Hi Marta, next project: a countertop toaster oven with a drop-down glass door, for small flats where people have no built-in oven or won't heat one for two rolls. Knobs, no app. They want top heat, bottom heat or both, at least 120 to 200 °C, and a timer of 45 minutes or more that rings and switches off. A light should show that it's running. It needs at least 18 litres and must take a 280 x 240 mm roasting tin, 2.5 kg when full, at two heights or more. Crumbs come out at the front. It should also take our accessory spit, which is turned by hand and carries 1.5 kg. The spit has a 7.5 mm round end and, centred 312 mm in from that tip, a 5.5 mm neck 4 mm long.

It can be 520 mm wide, 320 high and 400 deep with the door shut, and weigh up to 8 kg. People will push it back against the wall on a 600 mm worktop, and the open door must still be over the worktop. The door should open with less than 15 N and stay put both shut and open. Reckon with a careless 50 N on the open door's handle or on a knob. Supply is 230 V, 50 Hz, earthed CEE 7/7 plug, 1,600 W at most because the kettle shares the circuit. EN 60335-1 and 60335-2-9 apply.

We plan 100,000 a year at about €80 in the shop, so it can cost us €35 to make. We have the usual appliance works: moulding, laser cutting, presses, enamelling, powder coating, welding, wire forming, machining and assembly lines. Outside we can get castings, extrusions, glass, sintered and headed parts, springs, rubber and catalogue electrics.

---

**What the brief comes down to**

- The spit fixes the cavity's width: 312 mm from tip to neck, plus its two supports.
- The worktop fixes the door's height. Whatever the body and wall gap leave of 600 mm is all that the open door may use.
- The worst mechanical case is 50 N on the open door's handle. I size the door stay for 60 N.
- The rack carries 25 N.
- The hot cavity needs air between it and the cover, base and wires.

**Decisions**

1. **A column of controls beside the door.** A strip under the door would also fit. The timer is 52 mm across, so the strip takes about 60 mm and leaves a cavity some 185 mm high within the 320 mm limit. But the open door would then cover the knobs and drop crumbs on them. Above the door, they would sit in the steam and heat that leave its top edge. Beside the door, a 75 mm fascia fronts a bay 87 mm wide. With 352 mm for the door and a 23 mm trim on the left, the body is 450 mm wide.

2. **A thin box inside a thin box.** The cavity is 326 x 215 x 290 mm, or 20.3 litres. Air lies at its sides, top and bottom: 35 mm on the left, 37 mm above and 16 mm below. Air enters through the base and leaves by 4 mm slots in the sides and back. The back is a single sheet that closes both boxes, so it gets hot; two 20 mm spacers keep it off the kitchen wall.

3. **0.5 mm sheet: aluminised for the cavity and back, galvanised for the base, painted for the cover.** These panels total about 0.9 m². At 0.8 mm they would add 0.9 m² x 0.3 mm x 7.85 = 2.1 kg and break the 8 kg limit. Pressed pans, beads and ribs give the stiffness instead. Stainless would add roughly €2 a kilo on 3.5 kg, a fifth of the cost target. Zinc alone won't do near the heat: the cavity wall should run near 190 °C, close to what that coating stands, and sheet nearer the heaters will be hotter. Zinc can flake there, so walls, floor, roof, back, spit rest and door liner are aluminised, which costs somewhat more.

4. **Shelf guides pressed into the walls.** Separate rails would add pieces and screws. Four rows of 7 mm bumps make three rack heights and leave 312 mm between them for the tin. Lower bumps carry the crumb tray. It is 282 mm deep and ends 1 mm short of the screw heads in the back; at 230 mm it would let crumbs from the rear 56 mm fall on the floor.

5. **A welded stainless rack.** Fourteen 2 mm wires lie on a 5 mm frame. With 25 N on the middle eight, each carries 3.1 N over 274 mm, about 136 MPa. Annealed 304 yields at about 127 MPa at 200 °C, so the wire must be specified hard-drawn, which the model doesn't do yet. If half the load sits at the middle of the front bar, that bar sees 81 MPa and sags 1.4 mm. A 4 mm bar would sag 3.4 mm.

6. **Four sheathed heaters, two above and two below.** Each bank is two 115 V, 350 W heaters in series: 700 W, or 1,400 W in all and 6.1 A. Each heater is fixed on the right. Its growth is 326 mm x 0.0000185 x 630 K = 3.8 mm, and the left bush leaves 6 mm.

7. **Clockwork and bimetal controls.** The €35 target rules out a circuit board, display and relays. I buy a 100 to 230 °C thermostat, a four-position selector and a 60-minute timer with a bell. The thermostat sits in the control bay near three slots in the cavity wall and is calibrated to the cavity. A one-shot 280 °C cut-out backs it up.

8. **A double-glazed door, 17 mm thick.** Two 3 mm toughened panes stand 4 mm apart in silicone pads, and slots in the bottom and top rails let air rise through the door. The frame is PBT-GF30, with a 0.6 mm steel liner towards the oven. It reaches 263 mm above the hinge, so the open door ends 583 mm from the kitchen wall.

9. **One stay arm holds the open door.** A stop at the door's heel would have a lever of only 5 mm: 50 N x 238 mm / 5 mm = 2.4 kN into plastic. The arm works at 25 mm. At 60 N it pulls 570 N, or about 600 N with the door's weight. Its weakest section, beside the rivet, is 6.2 x 1.5 mm and sees 65 MPa. A 2 mm S355 plate in the door takes the pull. The arm's slot ends on a bronze bush held between the cavity wall and a 1.5 mm S355 rail. The arm needs free depth beside the cavity, and only the left side has no wiring to the controls. The handle's posts are 36 mm tall, so the open door's bar lies 0.3 mm above the worktop, which holds it under load. But 0.1 mm of error in the stay moves the bar about 1 mm, so the stop needs an adjustment that isn't in the model yet. On 28 mm posts it would lie 8 mm up, and about 25 N would rock a free-standing oven, perhaps with a hot tin inside, until the bar touched.

10. **The same arm carries the closing spring.** The spring's lever falls from 45 mm shut to 18 mm open. Shut, about 36 N x 45 mm gives 1.6 Nm, or 7 N at the handle. Open, about 64 N x 18 mm gives 1.1 Nm against some 1.9 Nm of door weight, so the door stays down. No latch is needed.

11. **Spit supports.** A cup with an 8 mm bore is set in the right wall and a fork with a 6 mm slot is welded to the left. From cup floor to fork is 312 mm.

**Making 100,000 a year**

- *Progressive dies:* base, floor, roof, jambs, sill, control bracket, stay rail, spit rest. Each keeps one thickness and an edge where it can hang on the strip.
- *Blanked, pressed, then pierced:* cover, cavity walls, back, header, door liner, tray. Forms are sloped and rounded, and holes come last so that they stay true.
- *Compound die:* door arm and hinge plate, both flat.
- *Injection moulding:* PBT-GF30 for fascia, trim, door frame, feet and handle posts; PPS for wall spacers; PA6 for knobs; PC for the lens; plated PC-ABS for knob caps. They need draft, even walls and cored bosses. Only the door frame needs slides.
- *Other processes:* headed pins, rivet and spit socket; sintered bush; pressed silicone pads and caps; coiled spring; bent and welded rack; sawn handle tube.
- *Bought:* heaters and their ceramic bushes, controls, cut-out, lamp, glass, gasket, cord set, terminals and fasteners.

**Order of assembly**

1. Fit the spit rest and guide bush to the left wall. Add floor, roof, left jamb, ceramic bushes and heaters, then close with the right wall and jamb.
2. Screw on the sill and the heaters' lugs.
3. Build the door with its arm. Hook the arm on the bush, then fit right pin, stay rail and left pin.
4. Add base, feet, spring and left trim.
5. Fit controls and lamp to their bracket, then mount bracket, lens, fascia and knobs.
6. Fit the cut-out and terminals, and run the inner wires.
7. Screw on the back, lead the cord through it and connect its cores. An M4 screw ties its rim to the base 14 mm to one side of the cord grip, to take a pull on the cord.
8. Add cover and header, test earth, insulation and power, then put in tray and rack.

**Check against the brief**

| Target | Verdict |
|---|---|
| 18 litres | Met: 20.3 |
| Tin at two heights | Met: 104 and 68 mm under the roof's front lip; a third height leaves 32 mm |
| 2.5 kg on the rack | Not shown: 136 MPa in the wires calls for hard-drawn 304; pressed guides to be tested |
| Spit | Tip and neck fit; only 10 mm is left beyond the neck, so length and turning by hand are open; 1.5 kg to be tested |
| Crumbs out at the front | Missed at the rear 4 mm, otherwise met; the tray must be lifted over the open door for its last 86 mm, which is to be tried |
| 520 x 320 x 400 mm | Met: 456 over the side screws, 290, and 372 with handle and spacers |
| Open door within 600 mm | Met: 583 |
| 8 kg | Estimated 7.2; to be weighed |
| Under 15 N; stays shut and open | Met by calculation: 7 N; friction to be tested |
| 50 N on handle | Arm met: 65 MPa against DX51D's tensile strength of at least 270; the bar's gap to the worktop is open until the stop can be adjusted; whole stay to be tested |
| 50 N on a knob | Bracket sees about 57 MPa; the thin jamb and the fascia that hold it, and the controls, to be tested |
| 120 to 200 °C | Thermostat spans 100 to 230; calibration to be tested |
| Heat choice, 45 minutes, bell, running light | Met: 60 minutes |
| 230 V, 1,600 W | Met: 1,400 |
| EN 60335 | To be tested |
| €35 | Not costed; decisions 3, 4 and 7 serve it |

Weak spots that stay open:

- The stay is on one side, so a load on the right twists the door. The twist has to be worked out; if it strains the panes, the right side needs a stay too.
- The door has no seal round its edge, so steam escapes there. If it overheats the handle or knobs, a seal must be added.
- A half-drawn rack tips about 2 degrees. If a full tin slides, the guides must be longer.
- Crumbs from the rear 4 mm still fall on the floor. The spacers' screws must move up some 5 mm to let the tray reach further back. Once drawn 200 mm, the tray has to follow the open door's slope and then be raised, some 15 mm in all, to clear the door's top edge.
- All temperatures are estimates. The heat run must prove the aluminised sheet, the cut-out's margin and the plastic bosses behind the liner.

**To do next**

All five hold up the model's release.

1. Price the whole oven against €35, aluminised sheet included, and do the heat run.
2. Press on the open door's bar with 50 N.
3. Try the tray's way out over the open door.
4. Ask the brief's author how far the spit reaches beyond its neck and how it is gripped.
5. Put the hard-drawn rack wire, the stop's adjustment, the higher spacer screws and a longer tray into the model.

design.py (build123d, millimetres) builds the pieces and their assembly, and ends with product, the parts list, where each made piece names the folder of its shop programs. Its other words: bodies: what moves as one, the first standing still; joins: how the copies of a body hold; joints: a tree, each at 0 in the pose drawn; holds_by: the pair that keeps a setting, or hand, or load; stops: copies that meet at the end of a range; loops: pins that close a linkage; springs: their two ends; cables: drawn only; order: each copy with the way it comes from, and how far; show: about six seconds of the product at work; comes_out: pulls right out; along: threaded on before the wire is fixed; carries: the load of its use; yearly: how many are made in a year; spec: the ratings, loads, sizes and flows of such a product. Part 1 of 2:

FILE: design.py
from functools import cache
from math import atan2, cos, degrees, radians, tan

from build123d import *


# Body: x = 0 is the middle of the cavity, y = 0 the front of its walls
WIDTH, HEIGHT, FOOT_H = 450, 290, 20
DEPTH = 290
TOP_R, BOTTOM_R = 12, 8
TRIM_W, FASCIA_W, FRONT = 23, 75, 19
RECESS = (WIDTH - TRIM_W - FASCIA_W) / 2  # half the room for the door
LEFT, RIGHT = -RECESS - TRIM_W, RECESS + FASCIA_W
MID, TRIM_X, FASCIA_X = (LEFT + RIGHT) / 2, LEFT + TRIM_W / 2, RIGHT - FASCIA_W / 2
T, LINER_T, JAMB_T, BRACKET_T, SILL_T, ARM_T, RAIL_T, PLATE_T = 0.5, 0.6, 0.8, 0.8, 1.2, 1.5, 1.5, 2  # sheet gauges
WALL, DRAFT = 2.5, 1  # mouldings
FLANGE, HEM, AIR_SLOT = 13, 4, (36, 4)
CLEAR, PILOT, BOSS_PILOT = 4, 2.8, 3  # holes for ST3.5 screws
SMALL_CLEAR, SMALL_PILOT, SMALL_BOSS_PILOT = 3.4, 2.4, 2.5  # holes for ST2.9 screws
M3_PILOT = 2.7  # DIN 7500 M3 screws form 2.6 turns of thread, 0.15 deep, in sheet and collar
M4_CLEAR, LOCK_T, WASHER_T = 4.5, 0.5, 0.8
COLLAR_H, CLIP_T, CLIP_REACH = 0.8, 0.5, 6  # drawn holes and spring nuts

# Cavity
HALF, FLOOR_Z = 163, 37
ROOF_Z = 252
BASE_Z, WALL_TOP = FOOT_H + T, ROOF_Z + 14
LIP_Y, LIP_Z = 10, 225
GUIDE_H, GUIDE_W, GUIDE_L, GUIDE_PITCH, GUIDE_Y = 7, 32, 100, 36, (60, 230)
RACK_LEDGE, TRAY_LEDGE, LEDGE_SLOPE, LEDGE_H = 116, 57, 30, 5
SPIT, SOCKET_D, SOCKET_L, SOCKET_TAIL, SPIT_SEAT = (DEPTH / 2, 176), 12, 8, 6, 6
REST_W, REST_L, REST_DROP = 16, 12, 7
PAN, PANS = (142, 200, 12, 1.5), [(s * 77, 178) for s in (-1, 1)]  # they stiffen floor and roof
HEADER_Z, HEADER_TOP, HEADER_BEADS = 236, 288, (250, 263)
HEADER_SCREWS, DIMPLE = [(x, 278) for x in (-155, 0, 155)], 1.5
JAMB_BEAD, COVER_Y = 2, DIMPLE + CLIP_T + 2 * T
WALL_BACK, WALL_FOOT = DEPTH - CLIP_T, BASE_Z + CLIP_T
SILL_Y, SILL_SCREWS = 3.5, [(x, 30) for x in (-135, 0, 135)]
SILL_GAP = 20
SIDE_SCREWS_Y, FLOOR_SCREW_Z, ROOF_SCREW_Z = (22, DEPTH / 2, DEPTH - 22), FLOOR_Z - 7, ROOF_Z + 7
FLANGE_X = HALF + FLANGE - CLIP_REACH
BASE_SCREWS = [(s * FLANGE_X, y) for s in (-1, 1) for y in (70, 220)]
REAR_SCREW_Z = (FLOOR_Z + 7, ROOF_SCREW_Z)
BRACKET_SCREW = (FASCIA_X, 8)
BACK_SCREWS = [(s * FLANGE_X, z) for s in (-1, 1) for z in (50, 235)]
COVER_SCREWS = [(y, 34) for y in (50, 160, 270)]  # on each side
SIDE_VENT_Z = 158  # midway between the upper and the lower heater ends
SPACERS = [(-129, 68), (129, 68)]
SPACER_D, SPACER_L = 26, 20
FEET = [(x, y) for x in (LEFT + 15, RIGHT - 15) for y in (18, DEPTH - 36)]
FOOT_L, FOOT_W, FOOT_WALL, FOOT_SCREW_PITCH = 62, 20, 2, 18
FOOT_SCREWS = [(x, y + s * FOOT_SCREW_PITCH / 2) for x, y in FEET for s in (-1, 1)]
BOSS_Z = (48, 256)
FASCIA_SCREWS = [(x, z) for x in (-29, 29) for z in BOSS_Z]

# Door: sizes from its hinge line, as it stands when shut
HINGE_Y, HINGE_Z, OPEN = -9.5, 27, 84
DOOR_W, DOOR_T, DOOR_LOW, DOOR_HIGH = 347, 17, -5, HEIGHT - HINGE_Z
DOOR_IN = -JAMB_BEAD - HINGE_Y
DOOR_OUT, DOOR_RIM = DOOR_IN - DOOR_T, DOOR_IN - LINER_T
WINDOW_W, WINDOW_H, WINDOW_Z, WINDOW_SINK = 294, 172, 122, 1.5
PANE_W, PANE_H, PANE_T, PANE_GAP = 310, 188, 3, 4
PAD_L, PAD_BACK, PAD_LAP, PAD_LIP = 20, 3, 7, 1
GASKET_W, GASKET_T = 4, 2
PANE_Y = DOOR_OUT + WALL + PAD_LIP + PANE_T + PANE_GAP / 2
LINER_X, LINER_FLANGE = DOOR_W / 2 + 0.3 + LINER_T, 12
PADS = [Pos(0, PANE_Y, WINDOW_Z) * Rot(0, turn, 0) * Pos(reach / 2, 0, s * span / 3)
        for turn, reach, span in ((0, PANE_W, PANE_H), (90, PANE_H, PANE_W), (180, PANE_W, PANE_H), (270, PANE_H, PANE_W))
        for s in (-1, 1)]
DOOR_SCREWS, DOOR_DIMPLE = [(x, z) for z in (14, 235) for x in (-156, 0, 156)], 2.2
VENT_GROUPS, VENT_PITCH = 8, 39.5
BAR_D, BAR_WALL, BAR_L, CAP_T = 12, 1, 311, 1.5
POST_X, POST_Z, POST_H, POST_D = 123, 235, 36, 12.5  # the open door's bar lies 0.3 above the worktop, which holds it
PIN_D, PIN_L, PIN_SEAT, SEAT_X = 5, 16, 4.96, DOOR_W / 2 - 11
EAR_X = RECESS - 0.3  # the door is located on the left and grows toward this ear

# Door stay: 60 N on the open door's handle puts 600 N through plate, arm, bush and rail
LUG_Y, LUG_Z = 14, 40
PLAY = 0.2
RAIL_X, PLATE_X = -DOOR_W / 2 - 0.3, -DOOR_W / 2 + WALL + 0.3
PLATE_RIVET = (PLATE_X + PLATE_T - 4, 0, 248)
ARM_X = PLATE_X - PLAY - ARM_T / 2
RIVET_D, RIVET_TAIL, BUSH_D = 5.5, 4, 8
BUSH_AT = Vector(ARM_X, 64, 67)
BUSH_L = -HALF - T - RAIL_X
BUSH_COLLAR_D, BUSH_COLLAR_L, BUSH_THREAD = 15, -HALF - T - ARM_X - ARM_T / 2, 4
PIN_HEADS = (RAIL_X - RAIL_T - PLAY, EAR_X + 0.8)
DOOR = Pos(0, HINGE_Y, HINGE_Z) * Rot(OPEN, 0, 0)
PIVOT = (DOOR * Pos(ARM_X, LUG_Y, LUG_Z)).position
ARM_REACH, ARM_STROKE = (BUSH_AT - PIVOT).length, 57
ARM = Pos(PIVOT) * Rot(degrees(atan2(BUSH_AT.Z - PIVOT.Z, BUSH_AT.Y - PIVOT.Y)), 0, 0)
EYE, EYE_R = (100, -21), 5  # under the arm, so that the spring's lever falls from 45 shut to 18 open
HOOK = (ARM * Pos(0, *EYE)).position + (0, EYE_R + 0.8, 0)
ANCHOR = Vector(RAIL_X - RAIL_T / 2, 274, 46)
SPRING_WIRE, SPRING_D, SPRING_COILS, SPRING_FREE = 1.6, 14, 62, 122  # 24 N shut, 52 N open, plus some 12 N of initial tension
SPRING_L = (ANCHOR - HOOK).length - 0.5

# Rack and tray
RACK_W, RACK_D, RACK_Y, RACK_WIRE, RACK_R = 319, 274, 10, 5, 8
RACK_Z = RACK_LEDGE - (HALF - RACK_W / 2) * tan(radians(LEDGE_SLOPE)) + RACK_WIRE / 2 / cos(radians(LEDGE_SLOPE))
WIRE_D, WIRES, WIRE_PITCH = 2, 14, 21.4
WIRE_Z = RACK_Z + (RACK_WIRE + WIRE_D) / 2 - 0.3  # welding sets the wires into the frame
TRAY_W, TRAY_D, TRAY_Y, TRAY_T, TRAY_LIP, PAN_DEPTH = 323, 282, 4, 0.8, 11, 5  # ends 1 short of the spacers' screw heads
HIP, HIP_RIDGE, HIP_H = (264, 232), (100, 1), 2
TRAY_Z = TRAY_LEDGE - (HALF - TRAY_W / 2)

# Controls
KNOB_D, KNOB_PITCH, SELECTOR_Z, KNOB_TURN = 43, 65, 160, 36
THERMOSTAT_Z, TIMER_Z = SELECTOR_Z + KNOB_PITCH, SELECTOR_Z - KNOB_PITCH
KNOB_Z = (THERMOSTAT_Z, SELECTOR_Z, TIMER_Z)
KNOB_SINK, SKIRT_H, GRIP_H, GRIP_ARC, HUB_L = 3, 5.5, 13, 33, 8
HUB_D, PEG_X, PEG_D = 10, 11, 3
KNOB_GAP = 1.5  # under the skirt
KNOB_Y = -FRONT + KNOB_SINK - KNOB_GAP
SHAFT_D, SHAFT_FLAT, FLAT_L = 6, 4.5, 7.5  # standard 6 mm flatted control shaft
CONTROL_Y, CONTROL_SCREWS = T + BRACKET_T, (-14, 14)
CONTROL_L, TAB_L, TAB_X = 30, 8, 10
SCALE_R, SELECTOR_STEP = 25.5, 38
LAMP_Z, LENS_L, LENS_W, LAMP_D = 266, 35, 10, 6

# Heating and wiring
# The lower pair lies 25 over the crumb tray and 34 under the rack's wires, the upper pair 15 under the roof
HEATER_D, HEATERS = 6.5, [(140, 82), (170, 82), (85, 234), (205, 234)]
HEATER_END, HEATER_LUG, CERAMIC_D, CERAMIC_L, SHROUD_L = HALF + 13, 14, 9.5, 5, 21
HEATER_PLACES = [Pos(0, y, z) * Rot(turn, 0, 0) for (y, z), turn in zip(HEATERS, (90, 90, 0, 180))]
SENSING = (46, 238)  # slots through which the oven's air and glow reach the thermostat
# Far from both banks the wall runs near 190 C at the top setting, 90 under the cut-out's trip
CUTOUT, CUTOUT_SCREWS, CUTOUT_H, CUTOUT_T, CUTOUT_TAB = (DEPTH / 2, 140), (-12, 12), 11, 0.6, 5
BLOCK, EARTH, CORD = (200, 225), (220, 250), (192, 38)
RIM_SCREW = (CORD[0] + 14, DEPTH - FLANGE / 2)  # ties the back's rim to the base, and takes a pull on the cord
BLOCK_H, POLE_X, POLE_Z = 14, 7, 7
CORD_D, GRIP_D, GRIP_FLATS, PLUG = 7, 12.7, 11.7, (60, 400, 18.5)

X, Y, Z = Vector(1, 0, 0), Vector(0, 1, 0), Vector(0, 0, 1)
ON = (Align.CENTER, Align.CENTER, Align.MIN)
UNDER = (Align.CENTER, Align.CENTER, Align.MAX)


def facing(point, way):
    return Plane(point, z_dir=way).location


def holes(points, way, d, length=6):
    """Cuts round holes in the part that is being built."""
    with Locations(*[facing(p, way) for p in points]):
        Cylinder(d / 2, length, mode=Mode.SUBTRACT)


def drawn_holes(points, way, t=T):
    """Adds collars for thread-forming M3 screws that enter the sheet at the points, along way."""
    with Locations(*[facing(p, way) for p in points]):
        Cylinder((M3_PILOT + t) / 2, t + COLLAR_H, align=ON)
    holes(points, way, M3_PILOT)


def flange(corner, web, leg, length, height=FLANGE, t=T, r=None):
    """A square bend of outer radius r, or 2 t, with its leg; web and leg run from the middle of the outside corner."""
    r = r or 2 * t
    with BuildPart() as bent:
        with BuildSketch(Plane(corner, web, web.cross(leg))):
            with Locations((r, r)):
                Circle(r)
                Circle(r - t, mode=Mode.SUBTRACT)
            Rectangle(r, r, align=Align.MIN, mode=Mode.INTERSECT)
            with Locations((0, r)):
                Rectangle(t, height - r, align=Align.MIN)
        extrude(amount=length / 2, both=True)
        fillet(bent.edges().filter_by(Axis(corner, web)).group_by(Axis(corner, leg))[-1], 2)
    return bent.part


def mound(length, width, r, h, taper=45):
    """A tapered pad on z = 0, by the sizes of its foot."""
    with BuildPart() as pad:
        with BuildSketch():
            if length == width == 2 * r:
                Circle(r)
            elif width == 2 * r:
                SlotOverall(length, width)
            else:
                RectangleRounded(length, width, r)
        extrude(amount=h, taper=taper)
    return pad.part


def emboss(points, along, rise, length, width, r, h, t=T, even=True, taper=45):
    """Presses mounds out of the sheet that is being built; the points lie on the face that they rise from."""
    inset = t * tan(radians(45 - taper / 2)) if even else 0
    with Locations(*[Plane(p, along, rise) for p in points]):
        add(mound(length, width, r, h, taper))
        with Locations((0, 0, -t)):
            add(mound(length - 2 * inset, width - 2 * inset, r - inset, h, taper), mode=Mode.SUBTRACT)


def peg(d, h, draft=DRAFT):
    """A drafted round pin on z = 0."""
    with BuildPart() as pin:
        Cone(d / 2, d / 2 - h * tan(radians(draft)), h, align=ON)
    return pin.part


def bosses(points, h, d, pilot):
    """Adds cored screw bosses that reach forward from the points to the wall, h away."""
    with Locations(*[facing(p, -Y) for p in points]):
        add(peg(d, h + 0.5, -0.6))
        add(peg(pilot, h, 0.5), mode=Mode.SUBTRACT)


def body_outline(inset):
    """The oven as seen from the front."""
    with BuildSketch() as outline:
        with Locations((0, (HEIGHT + FOOT_H) / 2)):
            Rectangle(WIDTH - 2 * inset, HEIGHT - FOOT_H - 2 * inset)
        fillet(outline.vertices().group_by(Axis.Y)[-1], TOP_R - inset)
        fillet(outline.vertices().group_by(Axis.Y)[0], BOTTOM_R - inset)
    return outline.sketch


# ---- Chassis

@cache
def wall():
    """A right-hand cavity wall with its pressed shelf guides."""
    with BuildPart() as sheet:
        with BuildSketch(Plane.YZ):
            with Locations((2 * T, WALL_FOOT + 2 * T)):
                Rectangle(WALL_BACK - 4 * T, WALL_TOP - WALL_FOOT - 2 * T, align=Align.MIN)
            Rectangle(SILL_Y + PLAY, FLOOR_Z + T, align=Align.MIN, mode=Mode.SUBTRACT)  # room for the sill
        extrude(amount=T)
        flat = sheet.edges()
        rows = [RACK_LEDGE - GUIDE_W / 2 + i * GUIDE_PITCH for i in range(4)]
        emboss([(0, y, z) for y in GUIDE_Y for z in rows], Y, -X, GUIDE_L, GUIDE_W, GUIDE_W / 2, GUIDE_H, taper=LEDGE_SLOPE)
        emboss([(0, DEPTH / 2 + y, TRAY_LEDGE - 9) for y in (-100, 0, 100)], Y, -X, 56, 18, 9, LEDGE_H)
        emboss([(0, DEPTH / 2 + y, TRAY_LEDGE + 10) for y in (-50, 50)], Y, -X, 38, 20, 10, LEDGE_H)  # keep the drawn tray level
        fillet((sheet.edges() - flat).filter_by(Plane.YZ), 2)
        add(flange((0, WALL_BACK, (FLOOR_Z + WALL_TOP) / 2), -Y, X, WALL_TOP - FLOOR_Z))
        add(flange((0, DEPTH / 2, WALL_FOOT), Z, X, 176))
        holes([(FLANGE_X - HALF, DEPTH, z) for x, z in BACK_SCREWS[:2]], Y, CLEAR)
        holes([(FLANGE_X - HALF, y, BASE_Z) for x, y in BASE_SCREWS[:2]], Z, CLEAR)
        holes([(0, y, z) for y in SIDE_SCREWS_Y for z in (FLOOR_SCREW_Z, ROOF_SCREW_Z)], X, SMALL_CLEAR)
        holes([(0, y, z) for y, z in HEATERS], X, CERAMIC_D + 0.5)
    return sheet.part


def make_left_wall():
    with BuildPart() as sheet:
        add(wall().mirror(Plane.YZ))
        holes([(0, BUSH_AT.Y, BUSH_AT.Z)], X, M4_CLEAR)
    return sheet.part


def make_right_wall():
    with BuildPart() as sheet:
        add(wall())
        holes([(0, CUTOUT[0] + y, CUTOUT[1]) for y in CUTOUT_SCREWS], X, SMALL_CLEAR)
        holes([(place * Pos(0, HEATER_LUG, 0)).position for place in HEATER_PLACES], X, M4_CLEAR)
        holes([(0, *SPIT)], X, SOCKET_TAIL + 0.1)
        with BuildSketch(Plane.YZ), Locations(SENSING), GridLocations(8, 0, 3, 1):
            SlotOverall(16, 3, rotation=90)
        extrude(amount=T, mode=Mode.SUBTRACT)
    return sheet.part


def make_spit_socket():
    """A blind cup as set: its tail is upset behind the right wall."""
    with BuildPart() as socket:
        Cylinder(SOCKET_D / 2, SOCKET_L, align=ON)
        with Locations((0, 0, 2)):
            Cylinder(SOCKET_D / 2 - 2, SOCKET_L, align=ON, mode=Mode.SUBTRACT)
        Cylinder(SOCKET_TAIL / 2, T, align=UNDER)
        with Locations((0, 0, -T)):
            Cylinder(SOCKET_TAIL / 2 + 1, 1, align=UNDER)
    return socket.part


def make_spit_rest():
    """A cranked fork; its foot is spot welded to the left wall."""
    with BuildPart() as rest:
        with Locations((REST_L / 2, 0, 0)):
            Box(REST_L - 4 * BRACKET_T, REST_W, BRACKET_T, align=ON)
        add(flange((0, 0, BRACKET_T), X, -Z, REST_W, 11, BRACKET_T))
        add(flange((REST_L, 0, 0), -X, Z, REST_W, t=BRACKET_T))
        with BuildSketch(Plane.YZ.offset(REST_L)), Locations((0, REST_DROP + 5)):
            SlotCenterToCenter(10, SPIT_SEAT, rotation=90)
        extrude(amount=-BRACKET_T, mode=Mode.SUBTRACT)
    return rest.part


def jamb(side, boss_x, t):
    # The wall's beaded front flange is a piece of its own
    low = FLOOR_Z + T
    with BuildPart() as sheet:
        with BuildSketch(Plane.YZ) as leg:
            with Locations((2 * t, BASE_Z + 2)):
                Rectangle(SIDE_SCREWS_Y[0] + 6, WALL_TOP - BASE_Z - 2, align=Align.MIN)
            Rectangle(SILL_Y, low, align=Align.MIN, mode=Mode.SUBTRACT)  # the sill bears here
            fillet(leg.vertices().filter_by(lambda v: v.X > 2 * SILL_Y), 1.5)
        extrude(amount=side * t)
        add(flange((0, 0, (low + WALL_TOP) / 2), Y, side * X, WALL_TOP - low, abs(boss_x) + 6, t))
        emboss([(side * 8, 0, 157)], Z, -Y, 130, 6, 3, JAMB_BEAD, t, even=False)  # the shut door bears on it
        holes([(boss_x, 0, z) for z in BOSS_Z], Y, CLEAR)
        holes([(0, SIDE_SCREWS_Y[0], z) for z in (FLOOR_SCREW_Z, ROOF_SCREW_Z)], X, SMALL_CLEAR)
    return sheet.part


def make_left_jamb():
    with BuildPart() as sheet:
        add(jamb(-1, TRIM_X + HALF + T, JAMB_T))
        with BuildSketch(Plane.XZ):
            with Locations((ARM_X + HALF + 1.5 * T, 65.5)):
                RectangleRounded(8.5, 47, 1)
        extrude(amount=-JAMB_T, mode=Mode.SUBTRACT)
    return sheet.part


def make_right_jamb():
    return jamb(1, FASCIA_X + FASCIA_SCREWS[0][0] - HALF - T, T)  # the control bracket backs its flange


def make_floor():
    with BuildPart() as sheet:
        with BuildSketch():
            with Locations((0, SILL_Y + 2 * T)):
                Rectangle(2 * HALF - 4 * T, DEPTH - SILL_Y - 4 * T, align=(Align.CENTER, Align.MIN))
        extrude(amount=-T)
        emboss([(x, y, -T) for x, y in PANS], X, -Z, *PAN, even=False)  # sunk, so that they hold spills
        add(flange((0, DEPTH, -T), -Y, Z, 2 * HALF - 4 * T))  # turned up against the back
        drawn_holes([(0, DEPTH, REAR_SCREW_Z[0] - FLOOR_Z)], -Y)
        add(flange((0, SILL_Y, 0), Y, -Z, 2 * HALF - 8))
        for s in (-1, 1):
            add(flange((s * HALF, DEPTH / 2, 0), -s * X, -Z, DEPTH - 30))
            drawn_holes([(s * HALF, y, FLOOR_SCREW_Z - FLOOR_Z) for y in SIDE_SCREWS_Y], -s * X)
        drawn_holes([(x, SILL_Y, z - FLOOR_Z) for x, z in SILL_SCREWS], Y)
    return sheet.part


def make_roof():
    with BuildPart() as sheet:
        with BuildSketch():
            with Locations((0, LIP_Y + 2 * T)):
                Rectangle(2 * HALF - 4 * T, DEPTH - LIP_Y - 4 * T, align=(Align.CENTER, Align.MIN))
        extrude(amount=T)
        emboss([(x, y, T) for x, y in PANS], X, Z, *PAN, even=False)
        add(flange((0, DEPTH, 0), -Y, Z, 2 * HALF - 4 * T))
        drawn_holes([(0, DEPTH, REAR_SCREW_Z[1] - ROOF_Z)], -Y)
        add(flange((0, LIP_Y, T), Y, -Z, 2 * HALF - 4 * T, ROOF_Z - T - LIP_Z))  # shields the upper heaters
        with BuildSketch(Plane.YZ), Locations((LIP_Y + 2 * T, LIP_Z + 2 * T - ROOF_Z)):  # hemmed where a hand reaches in
            Circle(2 * T)
            Circle(T, mode=Mode.SUBTRACT)
            Rectangle(4 * T, 2 * T, align=(Align.CENTER, Align.MIN), mode=Mode.SUBTRACT)
            with Locations((T, 0)):
                Rectangle(T, HEM, align=Align.MIN)
        extrude(amount=HALF - 4, both=True)
        for s in (-1, 1):
            add(flange((s * HALF, DEPTH / 2, 0), -s * X, Z, DEPTH - 30))
            drawn_holes([(s * HALF, y, ROOF_SCREW_Z - ROOF_Z) for y in SIDE_SCREWS_Y], -s * X)
    return sheet.part


def make_base():
    # Carries the cavity and lets air in under it and into the control bay
    with BuildPart() as sheet:
        with BuildSketch():
            with Locations((MID, DEPTH / 2)):
                RectangleRounded(WIDTH - 2 * BOTTOM_R, DEPTH - 1, 2)
            with Locations((203, 110), (-120, DEPTH / 2), (120, DEPTH / 2)), GridLocations(0, 12, 1, 10):
                SlotOverall(*AIR_SLOT, mode=Mode.SUBTRACT)
        extrude(amount=-T)
        for s in (-1, 1):
            x = MID + s * (WIDTH / 2 - T)
            add(flange((x, DEPTH / 2 - 5, -T), -s * X, Z, DEPTH - 17, 20, r=BOTTOM_R - T))
            drawn_holes([(x, y, z - BASE_Z) for y, z in COVER_SCREWS], -s * X)
        drawn_holes([(x, y, -T) for x, y in FOOT_SCREWS[4:]], Z)
        holes([*BASE_SCREWS, BRACKET_SCREW], Z, SMALL_CLEAR)
        holes(FOOT_SCREWS[:4], Z, CLEAR)
        holes([EARTH, BLOCK, RIM_SCREW], Z, M4_CLEAR)
    return sheet.part


def back_form(inset, rim):
    with BuildPart() as form:
        with BuildSketch(Plane.XZ.offset(inset - T)), Locations((MID, 0)):
            add(body_outline(T + inset))
        extrude(amount=rim)
        fillet(form.edges().group_by(Axis.Y)[-1], 3 * T - inset)
    return form.part

def cord_hole():
    # The standard double-D hole of a strain relief bush
    with BuildSketch() as hole:
        Circle(GRIP_D / 2)
        Rectangle(GRIP_FLATS, 2 * GRIP_D, mode=Mode.INTERSECT)
    return hole.sketch

def make_back():
    with BuildPart() as sheet:
        add(back_form(0, FLANGE))  # its rim fits inside the cover
        add(back_form(T, FLANGE), mode=Mode.SUBTRACT)
        flat = sheet.edges()
        emboss([(0, T, 184)], X, Y, 310, 124, 20, 6)
        fillet((sheet.edges() - flat).filter_by(Plane.XZ), 6)
        with BuildSketch(Plane.XZ):
            with Locations((207, 215)), GridLocations(0, 12, 1, 8):
                SlotOverall(*AIR_SLOT)
            with Locations((0, 275)), GridLocations(48, 0, 6, 1):
                SlotOverall(*AIR_SLOT)  # vent the space over the roof
            with Locations(CORD):
                add(cord_hole())
        extrude(amount=-T, mode=Mode.SUBTRACT)
        holes([(x, 0, z) for x, z in BACK_SCREWS] + [(0, 0, z) for z in REAR_SCREW_Z], Y, SMALL_CLEAR)
        holes([(x, 0, z) for x, z in SPACERS], Y, CLEAR)
        holes([(RIM_SCREW[0], RIM_SCREW[1] - DEPTH, BASE_Z)], Z, M4_CLEAR)
    return sheet.part


def make_header():
    with BuildPart() as sheet:
        with BuildSketch(Plane.XZ):
            with Locations((0, 2 * T)):
                RectangleRounded(2 * RECESS - 1, HEADER_TOP - HEADER_Z - 2 * T, 1, align=(Align.CENTER, Align.MIN))
        extrude(amount=T)
        flat = sheet.edges()
        screws = [(x, 0, z - HEADER_Z) for x, z in HEADER_SCREWS]
        emboss([(0, -T, z - HEADER_Z) for z in HEADER_BEADS], X, -Y, 342, 8, 4, 1.2)
        emboss(screws, X, Y, 11, 11, 5.5, DIMPLE)
        fillet((sheet.edges() - flat).filter_by(Plane.XZ), 2 * T)
        add(flange((0, -T, 0), Z, Y, 2 * HALF - 2, LIP_Y))
        holes(screws, Y, SMALL_CLEAR)
    return sheet.part


def make_sill():
    height = FLOOR_Z - BASE_Z - 2 * SILL_T
    middle, foot = FLOOR_Z - height / 2, EAR_X - 3 * SILL_T - SILL_GAP / 2
    with BuildPart() as sheet:
        with BuildSketch(Plane.XZ):
            with Locations((0, middle)):
                Rectangle(2 * EAR_X - 4 * SILL_T, height)
        extrude(amount=SILL_T)
        for s in (-1, 1):  # foot flanges that stiffen it
            add(flange((s * (foot + SILL_GAP) / 2, -SILL_T, BASE_Z), Z, Y, foot, t=SILL_T))
        add(flange((EAR_X, 0, middle), -X, -Y, height, SILL_Y - HINGE_Y + 6.5, SILL_T))  # the right hinge ear
        holes([(EAR_X, HINGE_Y - SILL_Y, HINGE_Z)], X, PIN_D + 0.3)
        holes([(x, 0, z) for x, z in SILL_SCREWS], Y, SMALL_CLEAR)
    return sheet.part


def make_cover():
    with BuildPart() as sheet:
        with BuildSketch(Plane.XZ.offset(-COVER_Y)), Locations((0, -HEIGHT)):
            add(body_outline(0))
            add(body_outline(T), mode=Mode.SUBTRACT)
            Rectangle(WIDTH, 2 * (FOOT_H + BOTTOM_R), mode=Mode.SUBTRACT)
        extrude(amount=COVER_Y - DEPTH)
        flat = sheet.edges()
        emboss([(0, y, -T) for y in (103, 213)], X, -Z, 400, 68, 10, 1.5)
        emboss([(-18 + i * 83.5, y, -T) for i in range(-2, 3) for y in (32, 268)], X, -Z, 28, 9, 4.5, 1)
        fillet((sheet.edges() - flat).filter_by(Plane.XY), 1.2)
        add(flange((-MID, DIMPLE + CLIP_T, 0), Y, -Z, 2 * RECESS - 4, HEIGHT - HEADER_SCREWS[0][1] + CLIP_REACH))
        with BuildSketch(Plane.YZ):
            with Locations((DEPTH / 2, SIDE_VENT_Z - HEIGHT)), GridLocations(12, 0, 14, 1):
                SlotOverall(*AIR_SLOT, rotation=90)
            with Locations(*[(y, z - HEIGHT) for y, z in COVER_SCREWS]):
                Circle(CLEAR / 2)  # serrated washers bite on a bare patch here and earth the cover
        extrude(amount=WIDTH, both=True, mode=Mode.SUBTRACT)
        holes([(x - MID, DIMPLE, z - HEIGHT) for x, z in HEADER_SCREWS], Y, CLEAR)
    return sheet.part


def foot_room():
    return mound(FOOT_L - 5, FOOT_W - 5, 1.5, FOOT_H - FOOT_WALL, DRAFT)


def make_foot():
    """Built upside down, on the face that meets the base."""
    with BuildPart() as foot:
        add(mound(FOOT_L, FOOT_W, 3, 12, DRAFT))
        add(mound(FOOT_L - 1.4, FOOT_W - 1.4, 3, FOOT_H, DRAFT))
        chamfer(foot.edges().group_by(Axis.Z)[-1], 1)
        add(foot_room(), mode=Mode.SUBTRACT)
        with Locations(facing((0, 0, FOOT_H), -Z)), GridLocations(FOOT_SCREW_PITCH, 0, 2, 1):  # screw wells
            add(peg(11.2, FOOT_H))
            add(peg(8.2, FOOT_H - FOOT_WALL), mode=Mode.SUBTRACT)
            Cylinder(SMALL_CLEAR / 2, FOOT_H, align=ON, mode=Mode.SUBTRACT)
    return foot.part


def spacer_room():
    return peg(SPACER_D - 4, SPACER_L - 2, 2)


def make_wall_spacer():
    # Keeps the back off the kitchen wall; its wide rim spreads a knock
    with BuildPart() as spacer:
        add(peg(SPACER_D, SPACER_L, 2))
        fillet(spacer.edges().sort_by(Axis.Z)[-1], 2)
        add(spacer_room(), mode=Mode.SUBTRACT)
        add(peg(7.5, SPACER_L - 1, -0.6))
        add(peg(BOSS_PILOT, SPACER_L - 2, 0.5), mode=Mode.SUBTRACT)
    return spacer.part


# ---- Fascia and controls

def cheek_outline(width, side, inset):
    with BuildSketch() as outline:
        with Locations((0, (HEIGHT + FOOT_H) / 2)):
            Rectangle(width - 2 * inset, HEIGHT - FOOT_H - 2 * inset)
        for end, r in ((-1, TOP_R), (0, BOTTOM_R)):
            fillet(outline.vertices().group_by(Axis.Y)[end].sort_by(lambda v: side * v.X)[-1], r - inset)
    return outline.sketch


def cheek_room(width, side):
    """The hollow of a cheek, with a notch for the hinge pin's head."""
    with BuildPart() as room:
        with BuildSketch(Plane.XZ):
            add(cheek_outline(width, side, WALL))
        extrude(amount=FRONT - WALL, taper=DRAFT)
        with BuildSketch(Plane.XZ), Locations((-side * width / 2, HINGE_Z)):
            Rectangle(8, 8.2)
        extrude(amount=4 - HINGE_Y, taper=DRAFT)
    return room.part


def cheek(width, side, crease_z):
    """The moulded shell beside the door, with its two creases and a lip that reaches under the cover."""
    with BuildPart() as shell:
        with BuildSketch(Plane.XZ):
            add(cheek_outline(width, side, 0))
        extrude(amount=FRONT, taper=DRAFT)
        fillet(shell.edges().group_by(Axis.Y)[0], 2)
        add(cheek_room(width, side), mode=Mode.SUBTRACT)
        for inset, low, reach in ((0, FOOT_H + BOTTOM_R, COVER_Y - PLAY), (T + PLAY, FOOT_H + 22, COVER_Y + 2.5)):
            with BuildSketch(Plane.XZ):
                add(cheek_outline(width, side, inset))
                add(cheek_outline(width, side, WALL - inset / 2), mode=Mode.SUBTRACT)
                with Locations((side * WALL, low)):
                    Rectangle(width, HEIGHT, align=(Align.CENTER, Align.MIN), mode=Mode.INTERSECT)
            extrude(amount=-reach)
        with BuildSketch(Plane.XZ.offset(FRONT)), Locations((0, LAMP_Z), Pos(0, crease_z) * Rot(0, 0, side * 12)):
            Rectangle(2 * width, 4)
        extrude(amount=-0.8, taper=40, mode=Mode.SUBTRACT)
    return shell.part


def make_left_trim():
    with BuildPart() as trim:
        add(cheek(TRIM_W, -1, 61))
        bosses([(0, 0, z) for z in BOSS_Z], FRONT - WALL, 7.2, BOSS_PILOT)
    return trim.part


def knob_recesses():
    with BuildPart() as recesses:
        with Locations(*[facing((0, -FRONT, z), Y) for z in KNOB_Z]):
            add(peg(KNOB_D + 2, KNOB_SINK))
    return recesses.part


def make_fascia():
    face = Plane.XZ.offset(FRONT)
    with BuildPart() as fascia:
        add(cheek(FASCIA_W, 1, 56))
        bosses([(x, 0, z) for x, z in FASCIA_SCREWS[:2]], FRONT - WALL, 7.2, BOSS_PILOT)
        bosses([(x, T, z) for x, z in FASCIA_SCREWS[2:]], FRONT - WALL + T, 7.2, BOSS_PILOT)
        with Locations(*[facing((0, -FRONT, z), Y) for z in KNOB_Z]):
            add(peg(KNOB_D + 6, KNOB_SINK + 2))
            Cylinder(6, 12, mode=Mode.SUBTRACT)
        add(knob_recesses(), mode=Mode.SUBTRACT)
        with BuildSketch(face):
            with Locations((0, LAMP_Z)):
                SlotOverall(LENS_L + 0.3, LENS_W + 0.3)
        extrude(amount=-WALL, mode=Mode.SUBTRACT)
        with BuildSketch(face):  # the dots of the three scales
            for z, first, step, count, r in ((THERMOSTAT_Z, 0, 18, 11, 0.8), (SELECTOR_Z, KNOB_TURN, SELECTOR_STEP, 4, 1.2),
                                             (TIMER_Z, -180, 45, 7, 0.8), (TIMER_Z, 49.5, 4.5, 9, 0.4)):
                with Locations((0, z)), PolarLocations(SCALE_R, count, first, step * count):
                    Circle(r)
        extrude(amount=-0.5, mode=Mode.SUBTRACT)
    return fascia.part


def make_control_bracket():
    # A channel that carries the three controls and the lamp
    width = FASCIA_W - 6
    with BuildPart() as sheet:
        with BuildSketch(Plane.XZ) as blank:
            with Locations((0, BASE_Z + 2 * BRACKET_T)):
                Rectangle(width - 4 * BRACKET_T, LAMP_Z + 10 - BASE_Z, align=(Align.CENTER, Align.MIN))
            fillet(blank.vertices().group_by(Axis.Y)[-1], 3)
        extrude(amount=-BRACKET_T)
        add(flange((0, 0, BASE_Z), Z, Y, 34, t=BRACKET_T))
        for s in (-1, 1):
            add(flange((s * width / 2, 0, sum(BOSS_Z) / 2), -s * X, Y, BOSS_Z[1] - BOSS_Z[0] + 16, 10, BRACKET_T))
        drawn_holes([(0, BRACKET_SCREW[1] - T, BASE_Z)], Z, BRACKET_T)
        holes([(x, 0, z) for x, z in FASCIA_SCREWS], Y, CLEAR)
        holes([(x, 0, z) for x in CONTROL_SCREWS for z in KNOB_Z], Y, M4_CLEAR)
        holes([(0, 0, z) for z in KNOB_Z], Y, SHAFT_D + 2)
        holes([(0, 0, LAMP_Z)], Y, LAMP_D)
    return sheet.part


def lens_room():
    return mound(LENS_L - 2, LENS_W - 2, LENS_W / 2 - 1, FRONT + T, DRAFT)


def make_lens():
    """A deep cap: its shoulder lies behind the fascia, its skirt on the control bracket."""
    skirt = FRONT - WALL + T
    with BuildPart() as lens:
        add(mound(LENS_L + 2.2, LENS_W + 2.2, (LENS_W + 2.2) / 2, skirt, DRAFT))
        with Locations((0, 0, skirt)):
            add(mound(LENS_L, LENS_W, LENS_W / 2, WALL + 1.5, DRAFT))
        fillet(lens.edges().group_by(Axis.Z)[-1], 1.5)
        add(lens_room(), mode=Mode.SUBTRACT)
    return lens.part


def grip(length, width, z, h, taper):
    """A boat-shaped bar with square ends: what two cones and a tapered block have in common."""
    with BuildPart() as bar:
        with BuildSketch(Plane.XY.offset(z)):
            Rectangle(length, 2 * width)
        extrude(amount=h, taper=taper)
        for s in (-1, 1):
            with Locations((0, s * GRIP_ARC, z)):
                add(peg(2 * GRIP_ARC + width, h, taper), mode=Mode.INTERSECT)
    return bar.part


def shaft_section(d):
    with BuildSketch() as section:
        Circle(d / 2)
        with Locations((d / 2 - SHAFT_D + SHAFT_FLAT, 0)):
            Rectangle(d, d, align=(Align.MIN, Align.CENTER), mode=Mode.SUBTRACT)
    return section.sketch


def knob_room():
    with BuildPart() as room:
        add(peg(KNOB_D - 4, SKIRT_H - 2))
        add(grip(36, 16, SKIRT_H - 2, GRIP_H - SKIRT_H, 6))
    return room.part


def make_knob():
    with BuildPart() as knob:
        add(peg(KNOB_D, SKIRT_H))
        fillet(knob.edges().sort_by(Axis.Z)[-1], 0.8)
        add(grip(39.5, 19.5, SKIRT_H, GRIP_H - SKIRT_H, 6))
        add(knob_room(), mode=Mode.SUBTRACT)
        with Locations((0, 0, -HUB_L)):
            add(peg(HUB_D, HUB_L + GRIP_H - 1, -0.6))
        with BuildSketch(Plane.XY.offset(-HUB_L)):
            add(shaft_section(SHAFT_D - 0.1))  # grips the 6 mm flatted shaft
        extrude(amount=FLAT_L, mode=Mode.SUBTRACT)
        with BuildSketch(Plane.XY.offset(FLAT_L - HUB_L)):
            add(shaft_section(SHAFT_D - 0.1))
        extrude(amount=GRIP_H - 2 + HUB_L - FLAT_L, taper=DRAFT, mode=Mode.SUBTRACT)
        with Locations((0, 0, -HUB_L)):
            add(mound(1.6, 14, 0.4, FLAT_L + 2, DRAFT), mode=Mode.SUBTRACT)  # a steel ring closes this slit
        holes([(s * PEG_X, 0, GRIP_H) for s in (-1, 1)], Z, PEG_D + 0.1)
    return knob.part


def make_knob_cap():
    with BuildPart() as cap:
        add(grip(35, 15.5, 0, 1, 3))
        add(grip(34.6, 15.1, 1, 0.8, 45))
        with BuildSketch(Plane.XY.offset(1.8)):
            with Locations((11, 0)):
                SlotOverall(9, 2)  # the pointer
        extrude(amount=-0.4, mode=Mode.SUBTRACT)
        with GridLocations(2 * PEG_X, 0, 2, 1):  # two pegs, heat staked inside the knob
            Cylinder(PEG_D / 2, 2, align=UNDER)
            with Locations((0, 0, -2)):
                Cylinder(2.2, 0.8, align=UNDER)
    return cap.part


# ---- Door

def door_block(inset):
    with BuildPart() as block:
        with Locations(Plane((0, DOOR_RIM, (DOOR_HIGH + DOOR_LOW) / 2), X, -Y)):
            add(mound(DOOR_W - 2 * inset, DOOR_HIGH - DOOR_LOW - 2 * inset, 3.5 - inset, DOOR_RIM - DOOR_OUT - inset, DRAFT))
    return block.part


def hinge_pockets():
    # Core out the seats of the hinge pins from below
    with BuildPart() as pockets:
        with Locations(*[(s * SEAT_X, DOOR_OUT + 3.6, DOOR_LOW) for s in (-1, 1)]):
            add(mound(7.4, 2.4, 0.5, 7.5, DRAFT))
    return pockets.part


def rivet_seat():
    # The sunk hole for the hinge plate's rivet
    with BuildPart() as seat:
        with Locations(facing(PLATE_RIVET, -X)):
            Cylinder(1.6, 2, align=UNDER)
            Cylinder(3, 40, align=ON)
    return seat.part


def pin_seat(head):
    # The hinge pin is pressed to the bottom of this hole, which sets the play under its head
    side = 1 if head > 0 else -1
    with BuildPart() as seat:
        with Locations(facing((head - side * PIN_L, 0, 0), side * X)):
            Cylinder(PIN_SEAT / 2, 60, align=ON)
        with Locations(facing((side * (DOOR_W / 2 - 1), 0, 0), side * X)):
            Cone(PIN_SEAT / 2, PIN_SEAT / 2 + 0.5, 1, align=ON)  # lead-in
            with Locations((0, 0, 1)):
                Cylinder(PIN_SEAT / 2 + 0.5, 50, align=ON)
    return seat.part


def heat_breaks():
    # Beside the oven's mouth, 1 mm of air parts the frame's rim from the hot liner
    with BuildPart() as gaps:
        with Locations(Plane((0, DOOR_RIM, WINDOW_Z), X, -Y)), GridLocations(DOOR_W - WALL, 116, 2, 2):
            add(mound(6, 100, 1.5, 1, 30))
    return gaps.part


def make_door_frame():
    inside = DOOR_OUT + WALL
    vent_y = (DOOR_RIM + inside) / 2
    with BuildPart() as frame:
        add(door_block(0))
        fillet(frame.edges().group_by(Axis.Y)[0], 1.5)
        add(door_block(WALL), mode=Mode.SUBTRACT)
        with BuildSketch(Plane.XZ), Locations((0, WINDOW_Z)):
            RectangleRounded(WINDOW_W, WINDOW_H, 4)
        extrude(amount=DOOR_T, mode=Mode.SUBTRACT)
        with Locations(*[pad * Pos(0, inside - PANE_Y) * Rot(-90, 0, 0) for pad in PADS]):  # pockets for the pads
            with Locations((PAD_BACK, 0)):
                add(mound(3.2, PAD_L + 3.4, 0.5, 8, 0.6))
            add(mound(2 * PAD_BACK, PAD_L + PLAY, 0.2, 8, -0.6), mode=Mode.SUBTRACT)
        seat = DOOR_RIM - DOOR_DIMPLE
        bosses([(x, seat, z) for x, z in DOOR_SCREWS], seat - inside, 6.4, SMALL_BOSS_PILOT)
        for s in (-1, 1):  # seats of the hinge pins
            with Locations(Plane((s * SEAT_X, inside - 0.5, 0.3), X, Y)):
                add(mound(11.6, 9.6, 0.5, 5.5 - inside, DRAFT))
        add(hinge_pockets(), mode=Mode.SUBTRACT)
        add(rivet_seat(), mode=Mode.SUBTRACT)
        add(heat_breaks(), mode=Mode.SUBTRACT)
        add([pin_seat(head) for head in PIN_HEADS], mode=Mode.SUBTRACT)
        holes([(s * POST_X, DOOR_OUT, POST_Z) for s in (-1, 1)], Y, CLEAR)
        with BuildSketch(Plane.XY.offset(DOOR_HIGH)):
            with Locations((0, vent_y)), GridLocations(VENT_PITCH, 4.4, VENT_GROUPS, 2):
                SlotOverall(31.5, 2.8)
                Rectangle(1.6, 3, mode=Mode.SUBTRACT)
        extrude(amount=-3, mode=Mode.SUBTRACT)
        with BuildSketch(Plane.XY.offset(DOOR_LOW)):
            with Locations((0, vent_y)), GridLocations(12.7, 0, 23, 1):
                RectangleRounded(6, 8, 1)
        extrude(amount=3, mode=Mode.SUBTRACT)
    return frame.part


def make_door_liner():
    with BuildPart() as sheet:
        with BuildSketch(Plane.XZ.offset(-DOOR_IN)):
            with Locations((0, (DOOR_HIGH + DOOR_LOW) / 2)):
                RectangleRounded(2 * LINER_X - 4 * LINER_T, DOOR_HIGH - DOOR_LOW - 1, 2)
        extrude(amount=LINER_T)
        flat = sheet.edges()
        emboss([(0, DOOR_RIM, WINDOW_Z)], X, -Y, WINDOW_W + 12, WINDOW_H + 12, 7, WINDOW_SINK, LINER_T)
        emboss([(x, DOOR_RIM, z) for x, z in DOOR_SCREWS], X, -Y, 13, 13, 6.5, DOOR_DIMPLE, LINER_T)
        emboss([(s * 161, DOOR_RIM, WINDOW_Z) for s in (-1, 1)], Z, -Y, 166, 8, 4, 1.2, LINER_T)
        for z, length, width in ((25.2, 294, 5), (222, 302, 7), (250, 330, 7)):
            emboss([(0, DOOR_RIM, z)], X, -Y, length, width, width / 2, 1, LINER_T)
        fillet((sheet.edges() - flat).filter_by(Plane.XZ), 1.2)
        for s in (-1, 1):  # side flanges keep it flat on the gasket
            add(flange((s * LINER_X, DOOR_IN, 127), -s * X, -Y, 226, LINER_FLANGE, LINER_T))
        with BuildSketch(Plane.XZ.offset(-DOOR_IN)):
            with Locations((0, WINDOW_Z)):
                RectangleRounded(WINDOW_W, WINDOW_H, 3)
            with Locations((PLATE_X + PLATE_T / 2, LUG_Z)):
                RectangleRounded(PLATE_T + 1.2, 19, 0.5)
        extrude(amount=5, mode=Mode.SUBTRACT)
        holes([(x, DOOR_RIM, z) for x, z in DOOR_SCREWS], Y, SMALL_CLEAR)
    return sheet.part


def make_hinge_plate():
    # Inside the door's left edge: forked over the hinge pin, riveted at the top, with the arm's lug
    length = PLATE_RIVET[2] + 9
    with BuildPart() as plate:
        with BuildSketch(Plane.YZ) as outline:
            with Locations((0, length / 2 - 2)):
                RectangleRounded(13.4, length, 1.5)
            with Locations((LUG_Y / 2 + 2, LUG_Z)):
                SlotCenterToCenter(LUG_Y - 6, 15)
            fillet([v for v in outline.vertices() if abs(v.Y - LUG_Z) < 10 and 6 < v.X < 7], 1)
            with Locations((0, -PIN_D / 2)):
                SlotCenterToCenter(PIN_D, PIN_D + 0.1, rotation=90, mode=Mode.SUBTRACT)
        extrude(amount=PLATE_T)
        holes([(0, LUG_Y, LUG_Z)], X, RIVET_TAIL + 0.1)
        holes([(0, *PLATE_RIVET[1:])], X, 3.2)
    return plate.part


def make_pane_pad():
    # Grips the outer pane's edge, and spaces and locates the inner pane
    with BuildPart() as pad:
        with BuildSketch():
            with Locations((PAD_BACK, 0)):
                RectangleRounded(PAD_BACK + PAD_LAP, PANE_GAP + 2 * PANE_T + 2 * PAD_LIP, 0.5, align=(Align.MAX, Align.CENTER))
            with GridLocations(0, PANE_GAP + PANE_T, 1, 2):
                Rectangle(PAD_LAP, PANE_T, align=(Align.MAX, Align.CENTER), mode=Mode.SUBTRACT)
            with Locations((-3, PANE_GAP / 2)):  # room for the gasket
                Rectangle(PAD_LAP, 2 * PANE_T, align=(Align.MAX, Align.MIN), mode=Mode.SUBTRACT)
        extrude(amount=PAD_L / 2, both=True)
    return pad.part


def make_handle_bar():
    with BuildPart() as bar:
        with BuildSketch(Plane.YZ):
            Circle(BAR_D / 2)
            Circle(BAR_D / 2 - BAR_WALL, mode=Mode.SUBTRACT)
        extrude(amount=BAR_L / 2, both=True)
        holes([(s * POST_X, BAR_D / 2, 0) for s in (-1, 1)], Y, PILOT)
    return bar.part


def make_handle_post():
    with BuildPart() as post:
        Cylinder(POST_D / 2, 1.5, align=ON)
        with Locations((0, 0, 1.5)):
            add(peg(POST_D, POST_H - 6.3, 4))
        holes([(0, 0, POST_H)], X, BAR_D, 20)
        add(peg(5.6, POST_H, 1.5), mode=Mode.SUBTRACT)
    return post.part


def make_handle_cap():
    plug_r = BAR_D / 2 - BAR_WALL + 0.05
    with BuildPart() as cap:
        Cylinder(BAR_D / 2, CAP_T, align=ON)
        fillet(cap.edges().sort_by(Axis.Z)[-1], 1)
        Cylinder(plug_r, 6, align=UNDER)
        chamfer(cap.edges().sort_by(Axis.Z)[0], 0.4)
        with Locations((0, 0, -2), (0, 0, -4)):  # two ribs, 0.6 larger than the tube's bore
            Cone(plug_r, plug_r + 0.25, 1.2, align=UNDER)
        with Locations((0, 0, -6)):
            add(peg(7, 6), mode=Mode.SUBTRACT)
    return cap.part


def make_hinge_pin():
    # Its last 8 mm carry a knurl that holds in the door frame, left undrawn
    with BuildPart() as pin:
        Cylinder(3.5, 1.5, align=ON)
        Cylinder(PIN_D / 2, PIN_L, align=UNDER)
        chamfer(pin.edges().sort_by(Axis.Z)[0], 0.5)
    return pin.part

def make_door_arm():
    with BuildPart() as arm:
        with BuildSketch(Plane.YZ) as outline:
            with Locations((ARM_REACH / 2, 0)):
                SlotCenterToCenter(ARM_REACH, 12)
            with Locations((ARM_REACH - ARM_STROKE / 2, 0)):
                SlotCenterToCenter(ARM_STROKE + 5, 17)
            with Locations((EYE[0], EYE[1] / 2)):
                SlotCenterToCenter(-EYE[1], 2 * EYE_R, rotation=90)
            fillet([v for v in outline.vertices() if abs(abs(v.Y) - 6) < 0.01 and v.X > 1 or abs(v.X - EYE[0]) < 6 and v.Y > -9], 3)
            with Locations((ARM_REACH - ARM_STROKE / 2 - PLAY, 0)):
                SlotCenterToCenter(ARM_STROKE, BUSH_D + 2 * PLAY, mode=Mode.SUBTRACT)  # its end stops the open door
            Circle((RIVET_D + 0.3) / 2, mode=Mode.SUBTRACT)
            with Locations(EYE):
                Circle(1.75, mode=Mode.SUBTRACT)
        extrude(amount=ARM_T / 2, both=True)
    return arm.part


def make_arm_rivet():
    """A shoulder rivet as set: tight in the hinge plate's lug, free in the arm."""
    shoulder = ARM_T + 2 * PLAY
    with BuildPart() as rivet:
        Cylinder(RIVET_D / 2, shoulder, align=ON)
        Cylinder(RIVET_TAIL / 2, PLATE_T, align=UNDER)
        with Locations((0, 0, shoulder)):
            Cylinder(4, 1.2, align=ON)
        with Locations((0, 0, -PLATE_T)):
            Cylinder(3, 1, align=UNDER)
    return rivet.part


def make_guide_bush():
    # Tapped M4: screwed to the wall first, it then takes arm, wave washer and rail; the arm runs dry on its neck
    with BuildPart() as bush:
        Cylinder(BUSH_COLLAR_D / 2, BUSH_COLLAR_L, align=ON)
        Cylinder(BUSH_D / 2, BUSH_L, align=ON)
        Hole(BUSH_THREAD / 2)
    return bush.part


def make_stay_rail():
    # Carries the left hinge, the door's stop and the spring, which it bridges
    bend, rear = 2.5 * RAIL_T, ANCHOR.Y + 12
    foot, nose, top, under = BASE_Z + bend, HINGE_Y - 6.5, BUSH_AT.Z + 8, BUSH_AT.Z - 10
    with BuildPart() as rail:
        with BuildSketch(Plane.YZ) as outline:
            Polygon((nose, BASE_Z + 1), (1.5, BASE_Z + 1), (1.5, foot), (34, foot), (34, 35), (50, under), (ANCHOR.Y, under),
                    (ANCHOR.Y, 36), (238, 36), (238, foot), (rear, foot), (rear, top), (42, top), (4, FLOOR_Z - 1),
                    (nose, HINGE_Z + 6), align=None)
            fillet(outline.vertices(), 1)
        extrude(amount=-RAIL_T)
        for x, y in FEET[:2]:
            add(flange((0, y, BASE_Z), Z, -X, 28, 16, RAIL_T, bend))
        holes([(x - RAIL_X, y, BASE_Z) for x, y in FOOT_SCREWS[:4]], Z, SMALL_PILOT)
        holes([(0, HINGE_Y, HINGE_Z)], X, PIN_D + 0.3)
        holes([(0, BUSH_AT.Y, BUSH_AT.Z), (0, ANCHOR.Y + 5.5, ANCHOR.Z)], X, BUSH_THREAD + PLAY)
    return rail.part


def make_door_spring():
    # Its hooks, in the eyes of arm and rail, are left undrawn
    with BuildPart() as spring:
        Cylinder(SPRING_D / 2, SPRING_L, align=ON)
        Hole(SPRING_D / 2 - SPRING_WIRE)
    return spring.part


# ---- Rack and tray

def make_rack_frame():
    """Half the frame; two are butt welded into a ring at the middle of the sides, where it bends least."""
    x, y = RACK_W / 2, -RACK_D / 2
    with BuildPart() as frame:
        with BuildLine() as path:
            FilletPolyline((x, 0), (x, y), (-x, y), (-x, 0), radius=RACK_R)
        with BuildSketch(Plane((x, 0, 0), z_dir=Y)):
            Circle(RACK_WIRE / 2)
        sweep(path=path.line)
    return frame.part


def make_rack_wire():
    with BuildPart() as wire:
        Cylinder(WIRE_D / 2, RACK_D + RACK_WIRE, rotation=(90, 0, 0))
    return wire.part


def make_tray():
    """The crumb tray: it slides under the lower heaters, throws their heat up, and shades the floor and the door's lower screws."""
    with BuildPart() as tray:
        Box(TRAY_W, TRAY_D - 4 * TRAY_T, TRAY_T, align=ON)
        flat = tray.edges()
        emboss([(0, 0, 0)], X, -Z, TRAY_W - 26, TRAY_D - 18, 14, PAN_DEPTH, TRAY_T)
        fillet((tray.edges() - flat).filter_by(Plane.XY), 4)
        for z, mode in ((TRAY_T - PAN_DEPTH, Mode.ADD), (-PAN_DEPTH, Mode.SUBTRACT)):  # a hipped cross-break stiffens the pan
            for size, rise in ((HIP, 0), (HIP_RIDGE, HIP_H)):
                with BuildSketch(Plane.XY.offset(z + rise)):
                    Rectangle(*size)
            loft(ruled=True, mode=mode)
        add(flange((0, -TRAY_D / 2, 0), Y, Z, TRAY_W - 4, TRAY_LIP, TRAY_T))
        add(flange((0, TRAY_D / 2, 0), -Y, Z, TRAY_W - 14, TRAY_LIP + 2, TRAY_T))  # higher, for trimming
    return tray.part


# ---- Bought parts

def screw(d, length, head_d, head_h, point=0):
    with BuildPart() as body:
        Cylinder(head_d / 2, head_h, align=ON)
        fillet(body.edges().sort_by(Axis.Z)[-1], head_h / 2)
        Cylinder(d / 2, length - point, align=UNDER)
        if point:
            with Locations((0, 0, -length)):
                Cone(d / 10, d / 2, point, align=ON)
        with BuildSketch(Plane.XY.offset(head_h)):
            Rectangle(d, d / 4)
            Rectangle(d / 4, d)
        extrude(amount=-head_h / 2, mode=Mode.SUBTRACT)
    return body.part


def tapping_screw(d, length):
    return screw(d, length, 1.9 * d, 0.83 * d, 0.8 * d)


def make_spring_nut():
    # A U clip on the edge of a pressed flange
    with BuildPart() as clip:
        with Locations((CLIP_REACH + CLIP_T, 0, 0)):
            Box(11, 9, 2 * CLIP_T + T, align=(Align.MAX, Align.CENTER, Align.MAX))
        Cylinder(2.5, 2.5, align=UNDER)
        with Locations((0, 0, -CLIP_T)):
            Box(2 * CLIP_REACH, 9, T, align=UNDER, mode=Mode.SUBTRACT)
        Hole(2.9 / 2)
        Hole(CLEAR / 2, CLIP_T)
    return clip.part


def nut(d, flats, h):
    with BuildPart() as body:
        with BuildSketch():
            RegularPolygon(flats / 2, 6, major_radius=False)
            Circle(d / 2, mode=Mode.SUBTRACT)
        extrude(amount=h)
    return body.part


def ring(bore, d, h):
    # Washers and spring rings, without their teeth, waves and slits
    with BuildPart() as body:
        Cylinder(d / 2, h, align=ON)
        Hole(bore / 2)
    return body.part


def make_plate_rivet():
    with BuildPart() as rivet:
        Cylinder(1.5, 4, align=UNDER)
        with Locations(facing((0, 0, 0), Z), facing((0, 0, -4), -Z)):
            Cone(2.6, 1, 1.8, align=ON)
    return rivet.part


def make_pane_gasket():
    # Stuck to the liner and squeezed 30% on the inner pane, it keeps the oven's air out of the door
    with BuildPart() as gasket:
        with BuildSketch(Plane.XZ):
            RectangleRounded(WINDOW_W + 2 * GASKET_W, WINDOW_H + 2 * GASKET_W, 3 + GASKET_W)
            RectangleRounded(WINDOW_W, WINDOW_H, 3, mode=Mode.SUBTRACT)
        extrude(amount=GASKET_T)
    return gasket.part


def make_pane():
    with BuildPart() as pane:
        Box(PANE_W, PANE_T, PANE_H)
        fillet(pane.edges().filter_by(Axis.Y), 3)
    return pane.part


def make_heater():
    # A welded lug fixes and earths the sheath on the right; on the left it has 6 mm of room for 3.8 of growth
    with BuildPart() as heater:
        with Locations(facing((1 - HALF, 0, 0), X)):
            Cylinder(HEATER_D / 2, 2 * HALF, align=ON)
        Cylinder(1.25, 2 * HEATER_END, rotation=(0, 90, 0))
        with BuildSketch(Plane((HALF, 0, 0))):
            step, tip = -CERAMIC_L - 0.3, HEATER_LUG + 5
            Polygon((step - 1, -4), (step, -4), (step, 7.5), (0, 7.5), (0, tip), (-1, tip), (-1, 8.5), (step - 1, 8.5), align=None)
        extrude(amount=4.5, both=True)
        with Locations(facing((HALF, HEATER_LUG, 0), -X)):
            Cylinder(3.5, 4, align=ON)
        holes([(HALF, HEATER_LUG, 0)], X, 4, 10)
    return heater.part


def make_heater_bush():
    # Its long nose shrouds the live pin and the lead's socket
    with BuildPart() as bush:
        Cylinder(6, CERAMIC_L, align=UNDER)
        Cylinder(CERAMIC_D / 2, SHROUD_L, align=ON)
        chamfer(bush.edges().sort_by(Axis.Z)[-1], 0.8)
        Hole(1.5)
        Cylinder(HEATER_D / 2 + PLAY, 2 * CERAMIC_L, mode=Mode.SUBTRACT)
        with Locations((0, 0, CERAMIC_L + 2)):
            Cylinder(3, SHROUD_L, align=ON, mode=Mode.SUBTRACT)
    return bush.part


def control_fittings(tabs):
    """Adds a control's shaft bore, its two M4 holes and its 6.3 x 0.8 push-on tabs."""
    holes([(0, 0, 0)], Y, SHAFT_D + 0.1, 24)
    holes([(x, 0, 0) for x in CONTROL_SCREWS], Y, 4, 14)
    with Locations(*[(i * TAB_X, CONTROL_L + TAB_L / 2, 0) for i in tabs]):
        Box(0.8, TAB_L, 6.3)


def make_thermostat():
    with BuildPart() as unit:
        for width, height, depth in ((38, 16, 5), (23, 40, CONTROL_L)):
            Box(width, depth, height, align=(Align.CENTER, Align.MIN, Align.CENTER))
        control_fittings((-1, 1))
    return unit.part


def make_selector():
    with BuildPart() as unit:
        Box(38, CONTROL_L, 32, align=(Align.CENTER, Align.MIN, Align.CENTER))
        control_fittings((-1, 0, 1))
    return unit.part


def make_timer():
    with BuildPart() as unit:
        with BuildSketch(Plane.XZ):
            Circle(26)
        extrude(amount=-CONTROL_L)
        fillet(unit.edges().sort_by(Axis.Y)[-1], 8)  # the bell
        control_fittings((-1, 1))
    return unit.part
